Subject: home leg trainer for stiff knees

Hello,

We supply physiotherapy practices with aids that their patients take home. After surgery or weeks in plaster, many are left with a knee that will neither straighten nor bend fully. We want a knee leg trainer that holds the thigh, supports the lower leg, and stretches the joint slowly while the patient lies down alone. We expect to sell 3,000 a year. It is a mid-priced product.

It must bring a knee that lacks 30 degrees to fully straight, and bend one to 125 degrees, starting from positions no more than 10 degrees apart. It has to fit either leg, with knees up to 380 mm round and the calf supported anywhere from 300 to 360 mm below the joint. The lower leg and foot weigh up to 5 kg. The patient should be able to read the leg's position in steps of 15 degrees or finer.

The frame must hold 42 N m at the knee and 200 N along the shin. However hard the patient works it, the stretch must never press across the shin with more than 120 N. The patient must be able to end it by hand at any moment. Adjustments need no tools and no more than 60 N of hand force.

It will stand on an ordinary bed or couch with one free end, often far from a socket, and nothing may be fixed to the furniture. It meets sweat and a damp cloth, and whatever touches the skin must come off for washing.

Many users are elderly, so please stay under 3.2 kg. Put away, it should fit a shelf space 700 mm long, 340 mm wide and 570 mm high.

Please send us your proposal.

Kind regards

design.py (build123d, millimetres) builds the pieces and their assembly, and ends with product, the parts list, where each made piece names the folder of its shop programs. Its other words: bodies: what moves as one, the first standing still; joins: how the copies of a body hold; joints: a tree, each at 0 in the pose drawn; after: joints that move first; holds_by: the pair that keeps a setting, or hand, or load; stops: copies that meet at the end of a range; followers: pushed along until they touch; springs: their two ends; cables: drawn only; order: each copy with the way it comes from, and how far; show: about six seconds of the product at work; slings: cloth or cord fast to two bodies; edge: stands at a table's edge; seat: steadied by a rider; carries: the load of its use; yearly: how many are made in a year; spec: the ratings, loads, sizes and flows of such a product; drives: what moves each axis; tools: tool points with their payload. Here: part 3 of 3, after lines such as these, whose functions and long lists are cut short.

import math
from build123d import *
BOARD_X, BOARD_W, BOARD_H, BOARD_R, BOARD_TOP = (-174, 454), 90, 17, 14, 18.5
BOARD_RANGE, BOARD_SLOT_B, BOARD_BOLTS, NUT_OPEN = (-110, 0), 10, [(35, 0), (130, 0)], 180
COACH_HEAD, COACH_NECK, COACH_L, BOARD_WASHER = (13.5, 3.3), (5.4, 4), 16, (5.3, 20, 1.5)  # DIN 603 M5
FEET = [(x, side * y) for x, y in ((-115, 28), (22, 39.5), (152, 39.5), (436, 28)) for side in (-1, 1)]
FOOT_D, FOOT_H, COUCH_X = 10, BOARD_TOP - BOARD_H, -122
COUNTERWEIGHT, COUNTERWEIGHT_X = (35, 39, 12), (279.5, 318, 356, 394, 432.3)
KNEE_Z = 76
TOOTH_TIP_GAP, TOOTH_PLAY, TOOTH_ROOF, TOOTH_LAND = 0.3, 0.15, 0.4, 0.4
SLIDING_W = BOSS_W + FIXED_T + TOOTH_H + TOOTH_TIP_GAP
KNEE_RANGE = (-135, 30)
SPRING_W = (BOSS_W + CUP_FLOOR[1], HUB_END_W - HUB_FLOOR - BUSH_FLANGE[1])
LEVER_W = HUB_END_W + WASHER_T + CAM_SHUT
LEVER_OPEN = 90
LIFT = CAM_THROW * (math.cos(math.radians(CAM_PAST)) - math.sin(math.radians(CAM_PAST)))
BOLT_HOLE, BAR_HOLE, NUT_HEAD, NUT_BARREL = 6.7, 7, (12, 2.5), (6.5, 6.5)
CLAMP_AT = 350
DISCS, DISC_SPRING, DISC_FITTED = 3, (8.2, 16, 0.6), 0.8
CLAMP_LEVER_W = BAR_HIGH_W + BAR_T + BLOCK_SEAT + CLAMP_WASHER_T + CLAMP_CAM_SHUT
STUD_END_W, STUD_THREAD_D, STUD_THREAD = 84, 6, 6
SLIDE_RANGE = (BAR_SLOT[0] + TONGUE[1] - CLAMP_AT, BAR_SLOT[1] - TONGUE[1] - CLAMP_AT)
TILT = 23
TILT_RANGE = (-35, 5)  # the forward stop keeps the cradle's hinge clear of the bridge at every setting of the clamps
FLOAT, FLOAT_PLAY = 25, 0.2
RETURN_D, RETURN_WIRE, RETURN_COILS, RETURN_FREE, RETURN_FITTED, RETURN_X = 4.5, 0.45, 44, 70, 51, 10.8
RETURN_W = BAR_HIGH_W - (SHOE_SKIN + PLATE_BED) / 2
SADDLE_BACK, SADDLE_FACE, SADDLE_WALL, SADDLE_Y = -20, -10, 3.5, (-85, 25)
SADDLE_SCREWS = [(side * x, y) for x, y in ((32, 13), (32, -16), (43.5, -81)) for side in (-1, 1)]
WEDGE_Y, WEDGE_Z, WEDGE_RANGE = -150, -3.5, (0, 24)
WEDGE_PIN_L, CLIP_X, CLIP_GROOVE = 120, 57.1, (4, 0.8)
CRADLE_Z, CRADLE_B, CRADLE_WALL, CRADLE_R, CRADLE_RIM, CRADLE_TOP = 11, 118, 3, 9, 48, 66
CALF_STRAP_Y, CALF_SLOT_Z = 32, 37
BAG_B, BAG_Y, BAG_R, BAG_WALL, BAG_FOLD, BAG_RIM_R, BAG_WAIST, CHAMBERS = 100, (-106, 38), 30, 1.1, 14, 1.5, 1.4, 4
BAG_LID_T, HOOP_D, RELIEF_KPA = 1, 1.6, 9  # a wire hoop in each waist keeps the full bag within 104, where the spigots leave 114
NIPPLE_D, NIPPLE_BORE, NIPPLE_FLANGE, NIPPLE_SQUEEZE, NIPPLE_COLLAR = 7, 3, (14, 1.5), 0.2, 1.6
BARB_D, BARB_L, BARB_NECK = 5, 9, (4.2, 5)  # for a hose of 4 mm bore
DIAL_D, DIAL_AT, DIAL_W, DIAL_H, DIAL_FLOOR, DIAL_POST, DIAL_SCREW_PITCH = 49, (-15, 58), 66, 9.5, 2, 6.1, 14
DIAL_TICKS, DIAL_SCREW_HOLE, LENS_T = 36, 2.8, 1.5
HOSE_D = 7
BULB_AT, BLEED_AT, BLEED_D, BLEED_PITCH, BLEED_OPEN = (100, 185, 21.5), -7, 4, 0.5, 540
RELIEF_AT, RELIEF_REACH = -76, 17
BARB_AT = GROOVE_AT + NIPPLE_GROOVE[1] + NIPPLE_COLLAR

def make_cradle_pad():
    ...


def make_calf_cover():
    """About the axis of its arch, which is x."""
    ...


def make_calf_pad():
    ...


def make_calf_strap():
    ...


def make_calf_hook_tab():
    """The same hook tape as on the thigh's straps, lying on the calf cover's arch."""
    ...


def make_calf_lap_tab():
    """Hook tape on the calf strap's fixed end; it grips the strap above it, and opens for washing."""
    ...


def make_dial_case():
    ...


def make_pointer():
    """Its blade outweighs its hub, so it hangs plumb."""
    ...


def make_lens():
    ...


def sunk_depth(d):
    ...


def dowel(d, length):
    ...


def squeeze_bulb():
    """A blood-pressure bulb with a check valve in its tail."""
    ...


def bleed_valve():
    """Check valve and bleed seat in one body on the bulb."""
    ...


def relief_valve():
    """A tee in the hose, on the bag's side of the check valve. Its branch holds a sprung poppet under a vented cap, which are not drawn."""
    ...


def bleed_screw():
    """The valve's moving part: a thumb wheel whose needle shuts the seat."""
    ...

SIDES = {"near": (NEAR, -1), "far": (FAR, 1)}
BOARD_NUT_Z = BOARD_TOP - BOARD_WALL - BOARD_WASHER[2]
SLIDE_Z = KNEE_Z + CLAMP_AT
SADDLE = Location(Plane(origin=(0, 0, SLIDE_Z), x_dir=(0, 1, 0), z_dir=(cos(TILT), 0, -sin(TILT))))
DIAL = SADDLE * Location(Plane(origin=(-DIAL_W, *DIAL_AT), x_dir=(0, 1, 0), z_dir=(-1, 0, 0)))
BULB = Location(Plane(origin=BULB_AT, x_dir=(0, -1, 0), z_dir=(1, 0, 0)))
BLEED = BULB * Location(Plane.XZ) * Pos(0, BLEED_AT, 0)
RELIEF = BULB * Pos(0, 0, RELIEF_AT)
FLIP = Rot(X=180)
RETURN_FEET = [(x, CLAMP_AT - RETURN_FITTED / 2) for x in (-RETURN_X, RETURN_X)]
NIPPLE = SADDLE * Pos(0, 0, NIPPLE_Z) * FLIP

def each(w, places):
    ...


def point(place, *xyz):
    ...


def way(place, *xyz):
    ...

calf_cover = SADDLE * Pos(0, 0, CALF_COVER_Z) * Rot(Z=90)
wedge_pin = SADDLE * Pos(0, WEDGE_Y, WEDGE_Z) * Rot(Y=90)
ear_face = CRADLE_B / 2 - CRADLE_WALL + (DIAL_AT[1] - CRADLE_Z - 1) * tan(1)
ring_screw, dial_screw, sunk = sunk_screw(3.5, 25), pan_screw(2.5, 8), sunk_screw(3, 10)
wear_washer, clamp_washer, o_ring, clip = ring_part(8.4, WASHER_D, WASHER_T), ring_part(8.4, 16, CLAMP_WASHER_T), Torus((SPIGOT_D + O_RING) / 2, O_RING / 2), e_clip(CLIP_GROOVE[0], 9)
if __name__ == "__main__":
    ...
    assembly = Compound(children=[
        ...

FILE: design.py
        *[wedge_pin * turn * Pos(0, 0, CLIP_X + 0.05) * clip for turn in (Rot(), FLIP)],  # Clip
        SADDLE * make_cradle_pad(),  # Cradle pad-1
        SADDLE * Pos(0, CALF_STRAP_Y, 0) * make_calf_strap(),  # Calf strap-1
        SADDLE * Pos(0, CALF_STRAP_Y, 0) * make_calf_hook_tab(),  # Calf hook tab-1
        SADDLE * Pos(0, CALF_STRAP_Y, 0) * make_calf_lap_tab(),  # Calf lap tab-1
        calf_cover * make_calf_cover(),  # Calf cover-1
        calf_cover * make_calf_pad(),  # Calf pad-1
        DIAL * make_dial_case(),  # Dial case-1
        *[DIAL * Pos(side * DIAL_SCREW_PITCH / 2, 0, ear_face - DIAL_W) * FLIP * dial_screw for side in (-1, 1)],  # Dial screw
        DIAL * Pos(0, 0, -1.2) * dowel(2, 8),  # Dial pin-1
        Pos(*point(DIAL, 0, 0, DIAL_FLOOR + 1.1)) * Rot(X=90) * make_pointer(),  # Pointer-1
        DIAL * Pos(0, 0, DIAL_H - LENS_T) * make_lens(),  # Lens-1
        BULB * squeeze_bulb(),  # Bulb-1
        BULB * bleed_valve(),  # Valve-1
        BLEED * bleed_screw(),  # Bleed screw-1
        RELIEF * relief_valve(),  # Relief valve-1
    ])


def made(name, material, finish, **more):
    return name, {"folder": name.lower().replace(" ", "_"), "material": material, "finish": finish, **more}


def bought(name, sold_as, **more):
    return name, {"bought": sold_as, **more}


def thread(male, d, pitch, start, end):
    return [{"male": male, "d": d, "pitch": pitch, "from": [0, 0, start], "to": [0, 0, end]}]


def copies(name, first, last=None):
    return [f"{name}-{k}" for k in range(first, (last or first) + 1)]


def on_side(k, *names, count=1):
    """The copies of the near (1) or the far (2) side."""
    return [copy for name in names for copy in copies(name, count * (k - 1) + 1, count * k)]


def put(names, direction=None, travel=None, **more):
    names = [names] if isinstance(names, str) else names
    return {"put": names, **({"from": direction, "travel": travel} if direction else {}), **more}


UP, DOWN, FORE = [0, 0, 1], [0, 0, -1], [1, 0, 0]
ACROSS = [0, 1, 0]
FRONT, BACK = way(SADDLE, 0, 0, 1), way(SADDLE, 0, 0, -1)
WEDGE_AT = point(SADDLE, 0, WEDGE_Y, WEDGE_Z)
UNLOCKED = {f"{side} hinge lever": LEVER_OPEN for side in SIDES}
UNCLAMPED = {f"{side} clamp lever": LEVER_OPEN for side in SIDES}
NUTS = {"front nut": "Board nut-1", "rear nut": "Board nut-2"}
SLACKENED = dict.fromkeys(NUTS, NUT_OPEN)
EXTENSION, FLEXION = {"knee": -127.5, "slide": -40, "tilt": -12}, {"knee": 22.5, "slide": 30, "tilt": -10}
HOOPS = copies("Bag hoop", 1, CHAMBERS - 1)
NUMBERED = [(k, side, place, [0, sign, 0], [0, -sign, 0]) for k, (side, (place, sign)) in enumerate(SIDES.items(), 1)]


def hinge_steps(k, side, place, out, inward):
    """The pin is fixed first, and all else is stacked on it."""
    return [
        {"group": f"{side} fixed ring", "steps": [put(f"Fixed ring-{k}"), put(f"Pivot pin-{k}", inward, 55)]},
        put(f"@{side} fixed ring", out, 20),
        put(on_side(k, "Ring screw", count=4), out, 30),
        put(f"Hinge spring-{k}", out, 50),
        {"group": f"{side} sliding ring", "steps": [put(f"Sliding ring-{k}"), put(f"Bush-{k}", inward, 25)]},
        put(f"@{side} sliding ring", out, 45),
        {"group": f"{side} arm", "steps": [
            put(f"Housing-{k}"), put(f"Face cover-{k}", out, 15), put(on_side(k, "Face screw", count=2), inward, 15), put(f"Side bar-{k}", out, 50),
            put(on_side(k, "Sleeve nut", count=4), out, 15), put(on_side(k, "Housing bolt", count=4), inward, 15)]},
        put(f"@{side} arm", out, 45),
        put(f"Wear washer-{k}", out, 25),
        put(f"Hinge lever-{k}", out, 25),  # a clamp presses it home against the spring while its cross pin goes in
        put(f"Hinge lever pin-{k}", [-1, 0, 0], 35),
    ]


def plate_steps(k, side, place, out, inward):
    """The plate slides onto its shoe and loads the springs; the stop pin then keeps it there."""
    return [
        {"group": f"{side} plate", "steps": [
            put(f"Clamp shoe-{k}"), put([f"Clamp nut-{k}", *on_side(k, "Return spring", count=2)], inward, 15), put(f"Slide plate-{k}", DOWN, 65), put(f"Stop pin-{k}", out, 15),
            *[put("Friction ring-1", inward, 25)] * (side == "near")]},
        put(f"@{side} plate", out, 25),
        put(f"Circlip-{k}", inward, 30),
    ]


def clamp_steps(k, side, place, out, inward):
    return [
        put(f"Clamp stud-{k}", out, 40),  # driven by its hexagon to a height gauge, and on to the nearest half turn at which its cross hole lies along the bar
        {"group": f"{side} block", "steps": [put(f"Clamp block-{k}"), put(on_side(k, "Clamp pad", count=2), inward, 15)]},
        put(f"@{side} block", out, 40),
        *[put(copy, out, 25) for copy in on_side(k, "Disc spring", count=DISCS)],
        put(f"Clamp washer-{k}", out, 25),
        put(f"Clamp lever-{k}", out, 25),
        put(f"Clamp lever pin-{k}", UP, 25),
    ]


def stretch(knee, slide, tilt):
    """The bag is filled and let down. The cradle turns about the knee with the strapped shin, while the saddle swings back and the float runs out."""
    reach, arm = CLAMP_AT + slide, Vector(WEDGE_Y, WEDGE_Z).rotate(Axis.Z, TILT + tilt)

    def pose(wedge):
        pivot = Vector(reach, 0) + arm - arm.rotate(Axis.Z, -wedge)
        shin = -math.degrees(math.atan2(pivot.Y, pivot.X))
        angles = {"wedge": wedge, "tilt": tilt + shin - wedge, "pointer": -knee - tilt - shin}
        return {name: round(value, 1) for name, value in {**angles, "float": pivot.length - reach}.items()}

    poses = [pose(WEDGE_RANGE[1] * k / 3) for k in range(4)]
    return [*({"move": move, "seconds": 0.25, "steady": True} for move in poses[1:]),
            *({"move": {"bleed": BLEED_OPEN, **move}, "seconds": 0.15, "steady": True} for move in poses[-2::-1])]


WHITE, WEBBING, BLUE, STEEL = "#eeeeec plastic", "#70706e fabric", "#17499a fabric", "stainless steel"
VALVE = "blood-pressure bleed valve with check valve"


def screw_for_plastics(name, head, d, length, pitch, grams):
    start = -sunk_depth(d) if head == "countersunk" else 0
    return bought(name, f"{head} thread-forming screw for plastics {d} x {length}", finish="zinc steel", material="steel", grams=grams, threads=thread(True, d, -pitch, start, -length))


product = {
    "name": "Knee flexion and extension trainer",
    "yearly": 3000,
    "pieces": dict([
        made("Board", "PA6-GF30", "#8d8d8b plastic"),
        made("Thigh shell", "PC-ABS", WHITE),
        made("Thigh liner", "foam", BLUE),
        made("Board strap", "fabric", WEBBING),
        made("Knee strap", "fabric", WEBBING),
        made("Loop strap", "fabric", WEBBING),
        made("Thigh strap", "fabric", WEBBING),
        made("Hook tab", "fabric", WEBBING),
        made("Knee hook tab", "fabric", WEBBING),
        made("Thigh cover", "ABS", WHITE),
        made("Thigh pad", "foam", BLUE),
        made("Fixed ring", "PA6-GF30", WHITE),
        made("Pivot pin", "bolt steel 23MnB4", "zinc steel"),
        made("Hinge spring", "spring steel", "zinc steel"),
        made("Sliding ring", "PA6-GF30", "black plastic"),
        made("Bush", "acetal (POM)", WHITE),
        made("Hinge lever", "PA6-GF30", WHITE),
        made("Housing", "PA6-GF30", WHITE),
        made("Face cover", "ABS", WHITE),
        made("Side bar", "aluminium 5052-H32", "#f2f2f0 paint"),
        made("Bridge", "PA6-GF30", WHITE),
        made("Slide plate", "PA6-GF30", WHITE),
        made("Clamp shoe", "acetal (POM)", WHITE),
        made("Return spring", "stainless steel 304", STEEL),
        made("Clamp pad", "rubber NBR", "black rubber"),
        made("Clamp block", "PA6-GF30", WHITE),
        made("Clamp stud", "stainless steel 303", STEEL, threads=thread(True, STUD_THREAD_D, 1, STUD_END_W - CLAMP_LEVER_W, STUD_END_W - CLAMP_LEVER_W + STUD_THREAD)),
        made("Clamp lever", "PA6-GF30", WHITE),
        made("Saddle", "PC-ABS", WHITE),
        made("Backing plate", "PC-ABS", WHITE),
        made("Air bag", "rubber CR", "black rubber"),
        made("Bag hoop", "stainless steel 304", STEEL),
        made("Bag lid", "rubber CR", "black rubber"),
        made("Nipple", "brass C360", "brass"),
        made("Tether", "fabric", "#dcdcda fabric"),
        made("Cradle", "ABS", WHITE),
        made("Cradle pin", "stainless steel 303", STEEL),
        made("Cradle pad", "foam", "#2c2c2c fabric"),
        made("Calf strap", "fabric", WEBBING),
        made("Calf hook tab", "fabric", WEBBING),
        made("Calf lap tab", "fabric", WEBBING),
        made("Calf cover", "ABS", WHITE),
        made("Calf pad", "foam", "#2c2c2c fabric"),
        made("Dial case", "ABS", WHITE),
        made("Pointer", "acetal (POM)", "#d4404a plastic"),
        made("Lens", "acrylic", "clear"),
        bought("Foot", "FOOT 10x1.5"),
        bought("Counterweight", "flat steel bar 35 x 12, sawn 39 long, zinc plated", finish="zinc steel", material="steel", grams=128.6),
        bought("Board bolt", "coach bolt DIN 603 M5 x 16", finish="zinc steel", material="steel", grams=4.5, threads=thread(True, 5, 0.8, -COACH_NECK[1], -COACH_L)),
        bought("Board washer", "fender washer M5, 20 x 1.5", finish="zinc steel", material="steel", grams=3.4),
        bought("Board nut", "wing nut M5, light form, 22 x 10.5", finish="zinc steel", material="steel", grams=3.5, threads=thread(False, 5, 0.8, 0, 5)),
        bought("Strap loop", "welded rectangular ring 35 x 9, wire 3", finish=STEEL, material="stainless steel", grams=5),
        screw_for_plastics("Ring screw", "countersunk", 3.5, 25, 1.6, 1.5),
        screw_for_plastics("Dial screw", "pan head", 2.5, 8, 1.1, 0.3),
        screw_for_plastics("Face screw", "countersunk", 3, 10, 1.3, 0.4),
        screw_for_plastics("Saddle screw", "countersunk", 3, 10, 1.3, 0.4),
        bought("Housing bolt", "ISO7380 M5x6", finish=STEEL),  # these and the bridge's bolts have a nylon locking patch
        bought("Bridge bolt", "ISO7380 M5x10", finish=STEEL),
        bought("Sleeve nut", "sleeve nut M5 x 6.5 with square neck, plain flat head 12", finish="chrome", material="steel", grams=3, threads=thread(False, 5, 0.8, -NUT_BARREL[1], 0.8)),
        bought("Clamp nut", "ISO4035 M6"),
        bought("Wear washer", "large washer ISO 7093 M8, 24 x 2", finish=STEEL, material="stainless steel", grams=6),
        bought("Clamp washer", "ISO7089 M8"),
        bought("Disc spring", "disc spring DIN 2093 B16, 16 x 8.2 x 0.6, free height 1.05", finish="blackened steel", material="spring steel", grams=0.7),
        bought("Hinge lever pin", "hardened hinge pin 4 x 28, knurled at one end", finish="zinc steel", material="steel", grams=2.7),
        bought("Clamp lever pin", "hardened hinge pin 4 x 16, knurled at one end", finish="zinc steel", material="steel", grams=1.6),
        bought("Stop pin", "hardened hinge pin 4 x 10, knurled at one end", finish="zinc steel", material="steel", grams=1),
        bought("Dial pin", "ISO2338 2x8"),
        bought("Friction ring", "ORING 17x3"),
        bought("Clip", "DIN6799 4"),
        bought("Nipple clip", "circlip DIN 471 7 x 0.8", finish="blackened steel", material="spring steel", grams=0.1, flexible=True),
        bought("Circlip", "circlip DIN 471 17 x 1", finish="blackened steel", material="spring steel", grams=0.8, flexible=True),
        bought("Backing rivet", "blind rivet 3.2 x 8, large head 9.5", finish="aluminium", material="aluminium", grams=0.4, set=True),
        bought("Keeper pin", "ISO2338 3x40"),
        bought("Bulb", "blood-pressure squeeze bulb with inlet check valve", finish="black rubber", material="rubber", grams=32),
        bought("Valve", VALVE, finish="chrome", material="brass", grams=19,
               threads=[{"male": False, "d": BLEED_D, "pitch": BLEED_PITCH, "from": [0, -5, BLEED_AT], "to": [0, -10, BLEED_AT]}]),
        bought("Bleed screw", VALVE, finish="chrome", material="brass", grams=5, threads=thread(True, BLEED_D, BLEED_PITCH, 5.5, 11)),
        bought("Relief valve", f"miniature air relief valve, barbed tee for 4 mm hose, opens at {RELIEF_KPA} kPa at most", finish=WHITE, material="acetal", grams=5),
    ]),
    "bodies": {
        "base": ["Board-1"],
        # Covers and straps lie as they are stowed; on a leg they are let out. The thigh cover holds the knee down for extension. For flexion it is peeled
        # off its straps and laid aside, and the knee strap is left open: the thigh strap alone holds, and nothing hard lies behind the knee
        "shell": ["Thigh shell-1", "Thigh liner-1", "Board strap-1", "Knee strap-1", "Loop strap-1", "Thigh strap-1", "Thigh cover-1", "Thigh pad-1", "Hook tab-1", "Knee hook tab-1",
                  *copies("Ring screw", 1, 8), *[copy for k in (1, 2) for copy in on_side(k, "Board bolt", "Board washer", "Strap loop", "Fixed ring", "Pivot pin", "Hinge spring")]],
        **{name: [copy] for name, copy in NUTS.items()},
        "frame": [*copies("Housing", 1, 2), *copies("Face cover", 1, 2), *copies("Face screw", 1, 4), *copies("Side bar", 1, 2), *copies("Sleeve nut", 1, 12),
                  *copies("Housing bolt", 1, 8), "Bridge-1", *copies("Bridge bolt", 1, 4)],
        **{f"{side} lock": on_side(k, "Sliding ring", "Bush", "Wear washer") for k, side, *_ in NUMBERED},
        **{f"{side} hinge lever": on_side(k, "Hinge lever", "Hinge lever pin") for k, side, *_ in NUMBERED},
        # The disc springs relax, and block, pads and washer come loose from the bar by 1 mm, when a clamp lever opens
        "carriage": [*copies("Clamp pad", 1, 4), *copies("Disc spring", 1, 2 * DISCS), *copies("Return spring", 1, 4),
                     *[copy for k in (1, 2) for copy in on_side(k, "Clamp shoe", "Clamp nut", "Stop pin", "Clamp block", "Clamp washer", "Clamp stud")]],
        "plates": [*copies("Slide plate", 1, 2), *copies("Circlip", 1, 2), "Friction ring-1"],
        **{f"{side} clamp lever": on_side(k, "Clamp lever", "Clamp lever pin") for k, side, *_ in NUMBERED},
        "saddle": ["Saddle-1", "Backing plate-1", *copies("Saddle screw", 1, len(SADDLE_SCREWS)), "Air bag-1", *HOOPS, "Nipple-1", "Nipple clip-1", "Tether-1", *copies("Backing rivet", 1, 2),
                   "Cradle pin-1", *copies("Clip", 1, 2)],
        "cradle": ["Cradle-1", "Bag lid-1", "Keeper pin-1", "Cradle pad-1", "Calf strap-1", "Calf hook tab-1", "Calf lap tab-1", "Calf cover-1", "Calf pad-1",
                   "Dial case-1", *copies("Dial screw", 1, 2), "Dial pin-1", "Lens-1"],
        "pointer": ["Pointer-1"],
        "bleed screw": ["Bleed screw-1"],
    },
    "joins": [
        # Pads and straps lie on self-adhesive hook tape, which is not drawn, and peel off for washing
        ["Thigh liner-1", "Thigh shell-1", "glue"], ["Thigh pad-1", "Thigh cover-1", "glue"], ["Cradle pad-1", "Cradle-1", "glue"], ["Calf pad-1", "Calf cover-1", "glue"],
        ["Board strap-1", "Thigh liner-1", "glue"], ["Knee strap-1", "Thigh cover-1", "glue"], ["Thigh strap-1", "Thigh cover-1", "glue"], ["Calf strap-1", "Calf cover-1", "glue"],
        # Each strap is loop webbing, wound round the leg and drawn tight through its ring or slot; the hook tab on its tail then grips its outer face
        ["Knee strap-1", "Loop strap-1", "sew"], ["Knee strap-1", "Thigh shell-1", "tie"], ["Thigh strap-1", "Thigh shell-1", "tie"],
        ["Strap loop-1", "Loop strap-1", "tie"], ["Strap loop-2", "Thigh strap-1", "tie"],  # the strap's end is folded round the ring and sewn
        ["Calf strap-1", "Cradle-1", "tie"], ["Calf lap tab-1", "Calf strap-1", "sew"], ["Knee hook tab-1", "Knee strap-1", "sew"], ["Hook tab-1", "Thigh strap-1", "sew"], ["Calf hook tab-1", "Calf strap-1", "sew"],
        ["Keeper pin-1", "Cradle-1", "glue"],  # the tether runs round the pin in a sewn eye; the groove takes the pull, and a drop of adhesive keeps the pin there when the tether is slack
        *[[f"Foot-{k}", "Board-1", "glue"] for k in range(1, len(FEET) + 1)],
        *[[f"Counterweight-{k}", "Board-1", "glue"] for k in range(1, len(COUNTERWEIGHT_X) + 1)],
        *[[f"{lever} pin-{k}", f"{lever}-{k}", "press"] for k in (1, 2) for lever in ("Hinge lever", "Clamp lever")],
        *[join for k in (1, 2) for join in ([f"Stop pin-{k}", f"Clamp shoe-{k}", "press"], [f"Circlip-{k}", f"Slide plate-{k}", "snap"])],
        *[[f"Clamp pad-{k}", f"Clamp block-{(k + 1) // 2}", "glue"] for k in range(1, 5)],
        # The bag is held by peelable tape inside its waist only, so its folds are free and it can be changed
        ["Air bag-1", "Backing plate-1", "glue"], ["Bag lid-1", "Cradle-1", "glue"],
        ["Air bag-1", "Bag lid-1", "glue"], ["Nipple-1", "Air bag-1", "glue"], ["Nipple clip-1", "Nipple-1", "snap"],
        ["Dial pin-1", "Dial case-1", "glue"], ["Lens-1", "Dial case-1", "glue"],
        ["Valve-1", "Bulb-1", "press"],  # the bulb's rubber neck is stretched over the valve's tail, as they are sold
    ],
    "joints": [
        *[{"name": name, "type": "screw", "on": "shell", "moves": name, "at": [x, y, BOARD_NUT_Z], "axis": DOWN, "pitch": 0.8, "range": [0, NUT_OPEN]} for name, (x, y) in zip(NUTS, BOARD_BOLTS)],
        {"name": "board", "type": "slide", "on": "base", "moves": "shell", "at": [*BOARD_BOLTS[0], BOARD_TOP], "axis": FORE, "range": BOARD_RANGE, "after": SLACKENED,
         "holds_by": ["Board washer-1", "Board-1"]},
        *[{"name": f"{side} hinge lever", "type": "hinge", "on": "shell", "moves": f"{side} hinge lever", "at": point(place, 0, 0, LEVER_W), "axis": way(place, 1, 0, 0),
           "range": [0, LEVER_OPEN], "holds_by": [f"Hinge lever-{k}", f"Wear washer-{k}"]} for k, side, place, *_ in NUMBERED],
        {"name": "knee", "type": "hinge", "on": "shell", "moves": "frame", "at": [0, 0, KNEE_Z], "axis": ACROSS, "range": KNEE_RANGE,
         "after": {**UNLOCKED, **SLACKENED, "board": BOARD_RANGE[0]}, "holds_by": ["Sliding ring-1", "Fixed ring-1"]},
        *[{"name": f"{side} lock", "type": "slide", "on": "frame", "moves": f"{side} lock", "at": point(place, 0, 0, SLIDING_W), "axis": out, "range": [-TOOTH_PLAY, LIFT + 0.1]}
          for k, side, place, out, _ in NUMBERED],
        {"name": "slide", "type": "slide", "on": "frame", "moves": "carriage", "at": [0, 0, SLIDE_Z], "axis": UP, "range": SLIDE_RANGE, "after": UNCLAMPED,
         "holds_by": ["Clamp pad-1", "Side bar-1"]},
        *[{"name": f"{side} clamp lever", "type": "hinge", "on": "carriage", "moves": f"{side} clamp lever", "at": point(place, 0, CLAMP_AT, CLAMP_LEVER_W), "axis": [0, 0, out[1]],
           "range": [0, LEVER_OPEN], "holds_by": [f"Clamp lever-{k}", f"Clamp washer-{k}"]} for k, side, place, out, _ in NUMBERED],
        {"name": "float", "type": "slide", "on": "carriage", "moves": "plates", "at": [0, 0, SLIDE_Z], "axis": UP, "range": [0, FLOAT]},
        {"name": "tilt", "type": "hinge", "on": "plates", "moves": "saddle", "at": [0, 0, SLIDE_Z], "axis": ACROSS, "range": TILT_RANGE, "holds_by": ["Friction ring-1", "Saddle-1"]},
        {"name": "wedge", "type": "hinge", "on": "saddle", "moves": "cradle", "at": WEDGE_AT, "axis": ACROSS, "range": WEDGE_RANGE, "holds_by": "load"},
        {"name": "pointer", "type": "hinge", "on": "cradle", "moves": "pointer", "at": point(DIAL, 0, 0, DIAL_FLOOR + 3), "axis": ACROSS, "holds_by": "load"},  # its own weight keeps it plumb
        {"name": "bleed", "type": "screw", "on": "base", "moves": "bleed screw", "at": point(BLEED, 0, 0, 8), "axis": UP, "pitch": BLEED_PITCH, "range": [0, BLEED_OPEN]},
    ],
    "stops": [
        *[{"joint": "board", "at": end, "between": ["Thigh shell-1", "Board-1"]} for end in BOARD_RANGE],
        *[{"joint": "knee", "at": end, "between": ["Housing-1", "Fixed ring-1"]} for end in KNEE_RANGE],
        *[{"joint": "slide", "at": end, "between": ["Clamp block-1", "Side bar-1"]} for end in SLIDE_RANGE],
        *[{"joint": "float", "at": end, "between": ["Slide plate-1", "Stop pin-1"]} for end in (0, FLOAT)],
        *[{"joint": "tilt", "at": end, "between": ["Saddle-1", "Slide plate-1"]} for end in TILT_RANGE],
        {"joint": "wedge", "at": 0, "between": ["Cradle-1", "Backing plate-1"]},
    ],
    "followers": [{"joint": f"{side} lock", "between": [f"Wear washer-{k}", f"Hinge lever-{k}"], "toward": 1} for k, side, *_ in NUMBERED],
    "springs": [
        *[{"copy": f"Hinge spring-{k}", "from": ["shell", point(place, 0, 0, SPRING_W[0])], "to": [f"{side} lock", point(place, 0, 0, SPRING_W[1])]} for k, side, place, *_ in NUMBERED],
        *[{"copy": f"Return spring-{k}", "from": ["plates", point(foot, 0, 0, 0)], "to": ["carriage", point(foot, 0, RETURN_FITTED, 0)]} for k, foot in enumerate(each(RETURN_W, RETURN_FEET), 1)],
    ],
    "slings": [["Tether-1", "saddle", "cradle"], ["Air bag-1", "saddle", "cradle"]],  # the bag is a bellows that unfolds, and only the tether is drawn taut
    # There is no electric supply. Air: bulb, check valve and bleed screw, a short hose, the relief valve, the long hose, nipple, bag.
    "cables": [{"d": HOSE_D, "finish": "black rubber", "through": [
        ["saddle", point(NIPPLE, 0, 0, BARB_AT), BACK], ["plates", [-55, 0, 440], [-1, 0, 0]], ["plates", [-123, 0, 394], [-0.48, 0, -0.88]],
        ["plates", [-141, 0, 352], [-0.34, 0, -0.94]], ["base", [-200, 4, 172], [-0.27, 0.1, -0.96]], ["base", [-201, 22, 112], [0.5, 0.55, -0.67]],
        ["base", [-146, 72, 79], [0.72, 0.66, -0.23]], ["base", [-66, 146, 56], [0.75, 0.6, -0.25]], ["base", point(RELIEF, 0, 0, -8), FORE]]},
        {"d": HOSE_D, "finish": "black rubber", "through": [["base", point(RELIEF, 0, 0, 8), FORE], ["base", point(BULB, 0, 0, -25), FORE]]}],
    "order": [
        put("Board-1"), put(copies("Foot", 1, len(FEET)), DOWN, 10), put(copies("Counterweight", 1, len(COUNTERWEIGHT_X)), DOWN, 20), put("Thigh shell-1", UP, 20),
        put(copies("Board bolt", 1, 2), UP, 30), put(copies("Board washer", 1, 2), DOWN, 20), put(copies("Board nut", 1, 2), DOWN, 20),
        put("Thigh liner-1", UP, 110), put("Board strap-1", in_place="threaded"),
        *[step for side in NUMBERED for step in hinge_steps(*side)],
        put("Bridge-1", UP, 260),
        *[step for k, _, _, out, inward in NUMBERED for step in (put(copies("Sleeve nut", 7 + 2 * k, 8 + 2 * k), out, 15), put(on_side(k, "Bridge bolt", count=2), inward, 15))],
        {"group": "cradle", "steps": [
            put("Saddle-1"),
            *[step for side in NUMBERED for step in plate_steps(*side)],
            put("Backing plate-1", FRONT, 60), put(copies("Saddle screw", 1, len(SADDLE_SCREWS)), FRONT, 15),
            {"group": "bag", "steps": [put("Air bag-1"), put(HOOPS, along="Air bag-1"), put("Nipple-1", FRONT, 35), put("Bag lid-1", FRONT, 10)]},  # the open bag is folded and drawn through its hoops
            put("@bag", FRONT, 30),
            put("Nipple clip-1", BACK, 20),
            put("Tether-1", FRONT, 20), put(copies("Backing rivet", 1, 2), FRONT, 30),
            {"group": "trough", "steps": [
                put("Cradle-1"),
                {"group": "dial", "steps": [put("Dial case-1"), put("Dial pin-1", [0, -1, 0], 15), put("Pointer-1", [0, -1, 0], 15), put("Lens-1", [0, -1, 0], 10)]},
                put("@dial", [0, -1, 0], 10), put(copies("Dial screw", 1, 2), ACROSS, 15)]},
            put("@trough", FRONT, 40), put("Cradle pin-1", ACROSS, 125), put(copies("Clip", 1, 2), BACK, 15), put("Keeper pin-1", along="Tether-1"),
            put("Cradle pad-1", way(SADDLE, 0, 1, 0), 170), put("Calf strap-1", in_place="threaded"), put("Calf hook tab-1", in_place="threaded"), put("Calf lap tab-1", in_place="threaded"),
            {"group": "calf cover", "steps": [put("Calf cover-1"), put("Calf pad-1", BACK, 30)]}, put("@calf cover", path=[[3 * v for v in BACK], way(SADDLE, 0, 130, 0)])]},
        put("@cradle", UP, 260),
        *[step for side in NUMBERED for step in clamp_steps(*side)],
        # Laps, tucks, rings and hook tabs are sewn at the bench, and go in with their straps
        put(["Knee strap-1", "Thigh strap-1"], in_place="threaded"), put("Loop strap-1", in_place="threaded"), put(["Hook tab-1", "Knee hook tab-1"], in_place="threaded"),
        put("Strap loop-1", along="Loop strap-1"), put("Strap loop-2", along="Thigh strap-1"),
        {"group": "thigh cover", "steps": [put("Thigh cover-1"), put("Thigh pad-1", DOWN, 40)]}, put("@thigh cover", path=[[0, 0, -13], [-220, 0, 0]]),
        {"group": "pump", "steps": [put("Bulb-1"), put(["Valve-1", "Bleed screw-1"], [-1, 0, 0], 15)]}, put("@pump", UP, 60), put("Relief valve-1", UP, 30),
    ],
    # The bag pushes 116 mm from the hinge: shut, with 128 cm2, since its folds lie flat on both plates, and at the end of its stroke with 85.
    # At the relief valve's 9 kPa that is 13.4 and 8.9 N m. A hand on the bulb is the motor and the check valve the brake
    "drives": [{"joint": "wedge", "by": ["Air bag-1", "Bag lid-1"], "rated": 8.8, "peak": 13.4, "speed": 0.8, "brake": True}],
    "tools": [{"on": "Cradle-1", "at": point(SADDLE, 0, -15, CRADLE_Z + CRADLE_WALL), "payload_kg": 5}],
    "carries": [{"on": ["Cradle-1"], "newtons": 50, "way": BACK}],

    "spec": {
        "grams": 3190,  # 640 of them for the counterweights
        # The frame is rated for 42 N m at the knee with both hinges and both clamps shut, so that each bar takes half. At its relief pressure the shut bag
        # gives 89 N: 31 N m with the clamps as drawn, and 36 at the bars' ends. The bag is proved at 15 kPa.
        "loads": [{"on": "Saddle-1", "newtons": 120, "way": [-1, 0, 0], "at": point(SADDLE, 0, 0, SADDLE_FACE)},
                  {"on": "Saddle-1", "newtons": 200, "way": DOWN, "at": point(SADDLE, 0, 0, SADDLE_FACE)}, {"in": "Air bag-1", "bar": 0.15},
                  {"joint": "near hinge lever", "newtons": 60}, {"joint": "near clamp lever", "newtons": 60}],
        "flows": [{"of": "air", "bar": 0.15, "in": point(NIPPLE, 0, 0, BARB_AT + BARB_L - 2), "out": point(NIPPLE, 0, 0, 1 - NIPPLE_FLANGE[1]), "bore": 2.5},  # into the bag, which has no other mouth
                  {"of": "air", "bar": 0.15, "in": point(RELIEF, 0, 0, RELIEF_REACH - 1), "out": point(RELIEF, 0, 0, 1 - RELIEF_REACH), "bore": 2.5},
                  {"of": "air", "bar": 0.15, "in": point(BULB, 0, 0, -33), "out": point(BULB, 5, -3.9, BLEED_AT), "open": {"bleed": BLEED_OPEN}, "shut": {"bleed": 0}}],
    },
    "edge": [-1, 0, -COUCH_X],  # for extension the board's short end lies over the end of the couch, since the frame then hangs below it
    "seat": "Board-1",  # the patient lies on the board's long end before the frame is lowered, and holds it down
    "show": [
        # Extension, for a knee that lacks 27 degrees
        {"move": {**UNLOCKED, **UNCLAMPED, **SLACKENED}, "seconds": 0.4},
        {"move": {"board": BOARD_RANGE[0]}, "seconds": 0.5},
        {"move": {**EXTENSION, "pointer": 139.5}, "seconds": 1.2},
        {"move": dict.fromkeys([*UNLOCKED, *UNCLAMPED, *SLACKENED], 0), "seconds": 0.3},
        *stretch(**EXTENSION),
        # Flexion
        {"move": {**UNLOCKED, **UNCLAMPED, **SLACKENED, "bleed": 0}, "seconds": 0.3},
        {"move": {**FLEXION, "pointer": -12.5}, "seconds": 1.2},
        {"move": {"board": 0}, "seconds": 0.4},
        {"move": dict.fromkeys([*UNLOCKED, *UNCLAMPED, *SLACKENED], 0), "seconds": 0.3},
        *stretch(**FLEXION),
    ],
}
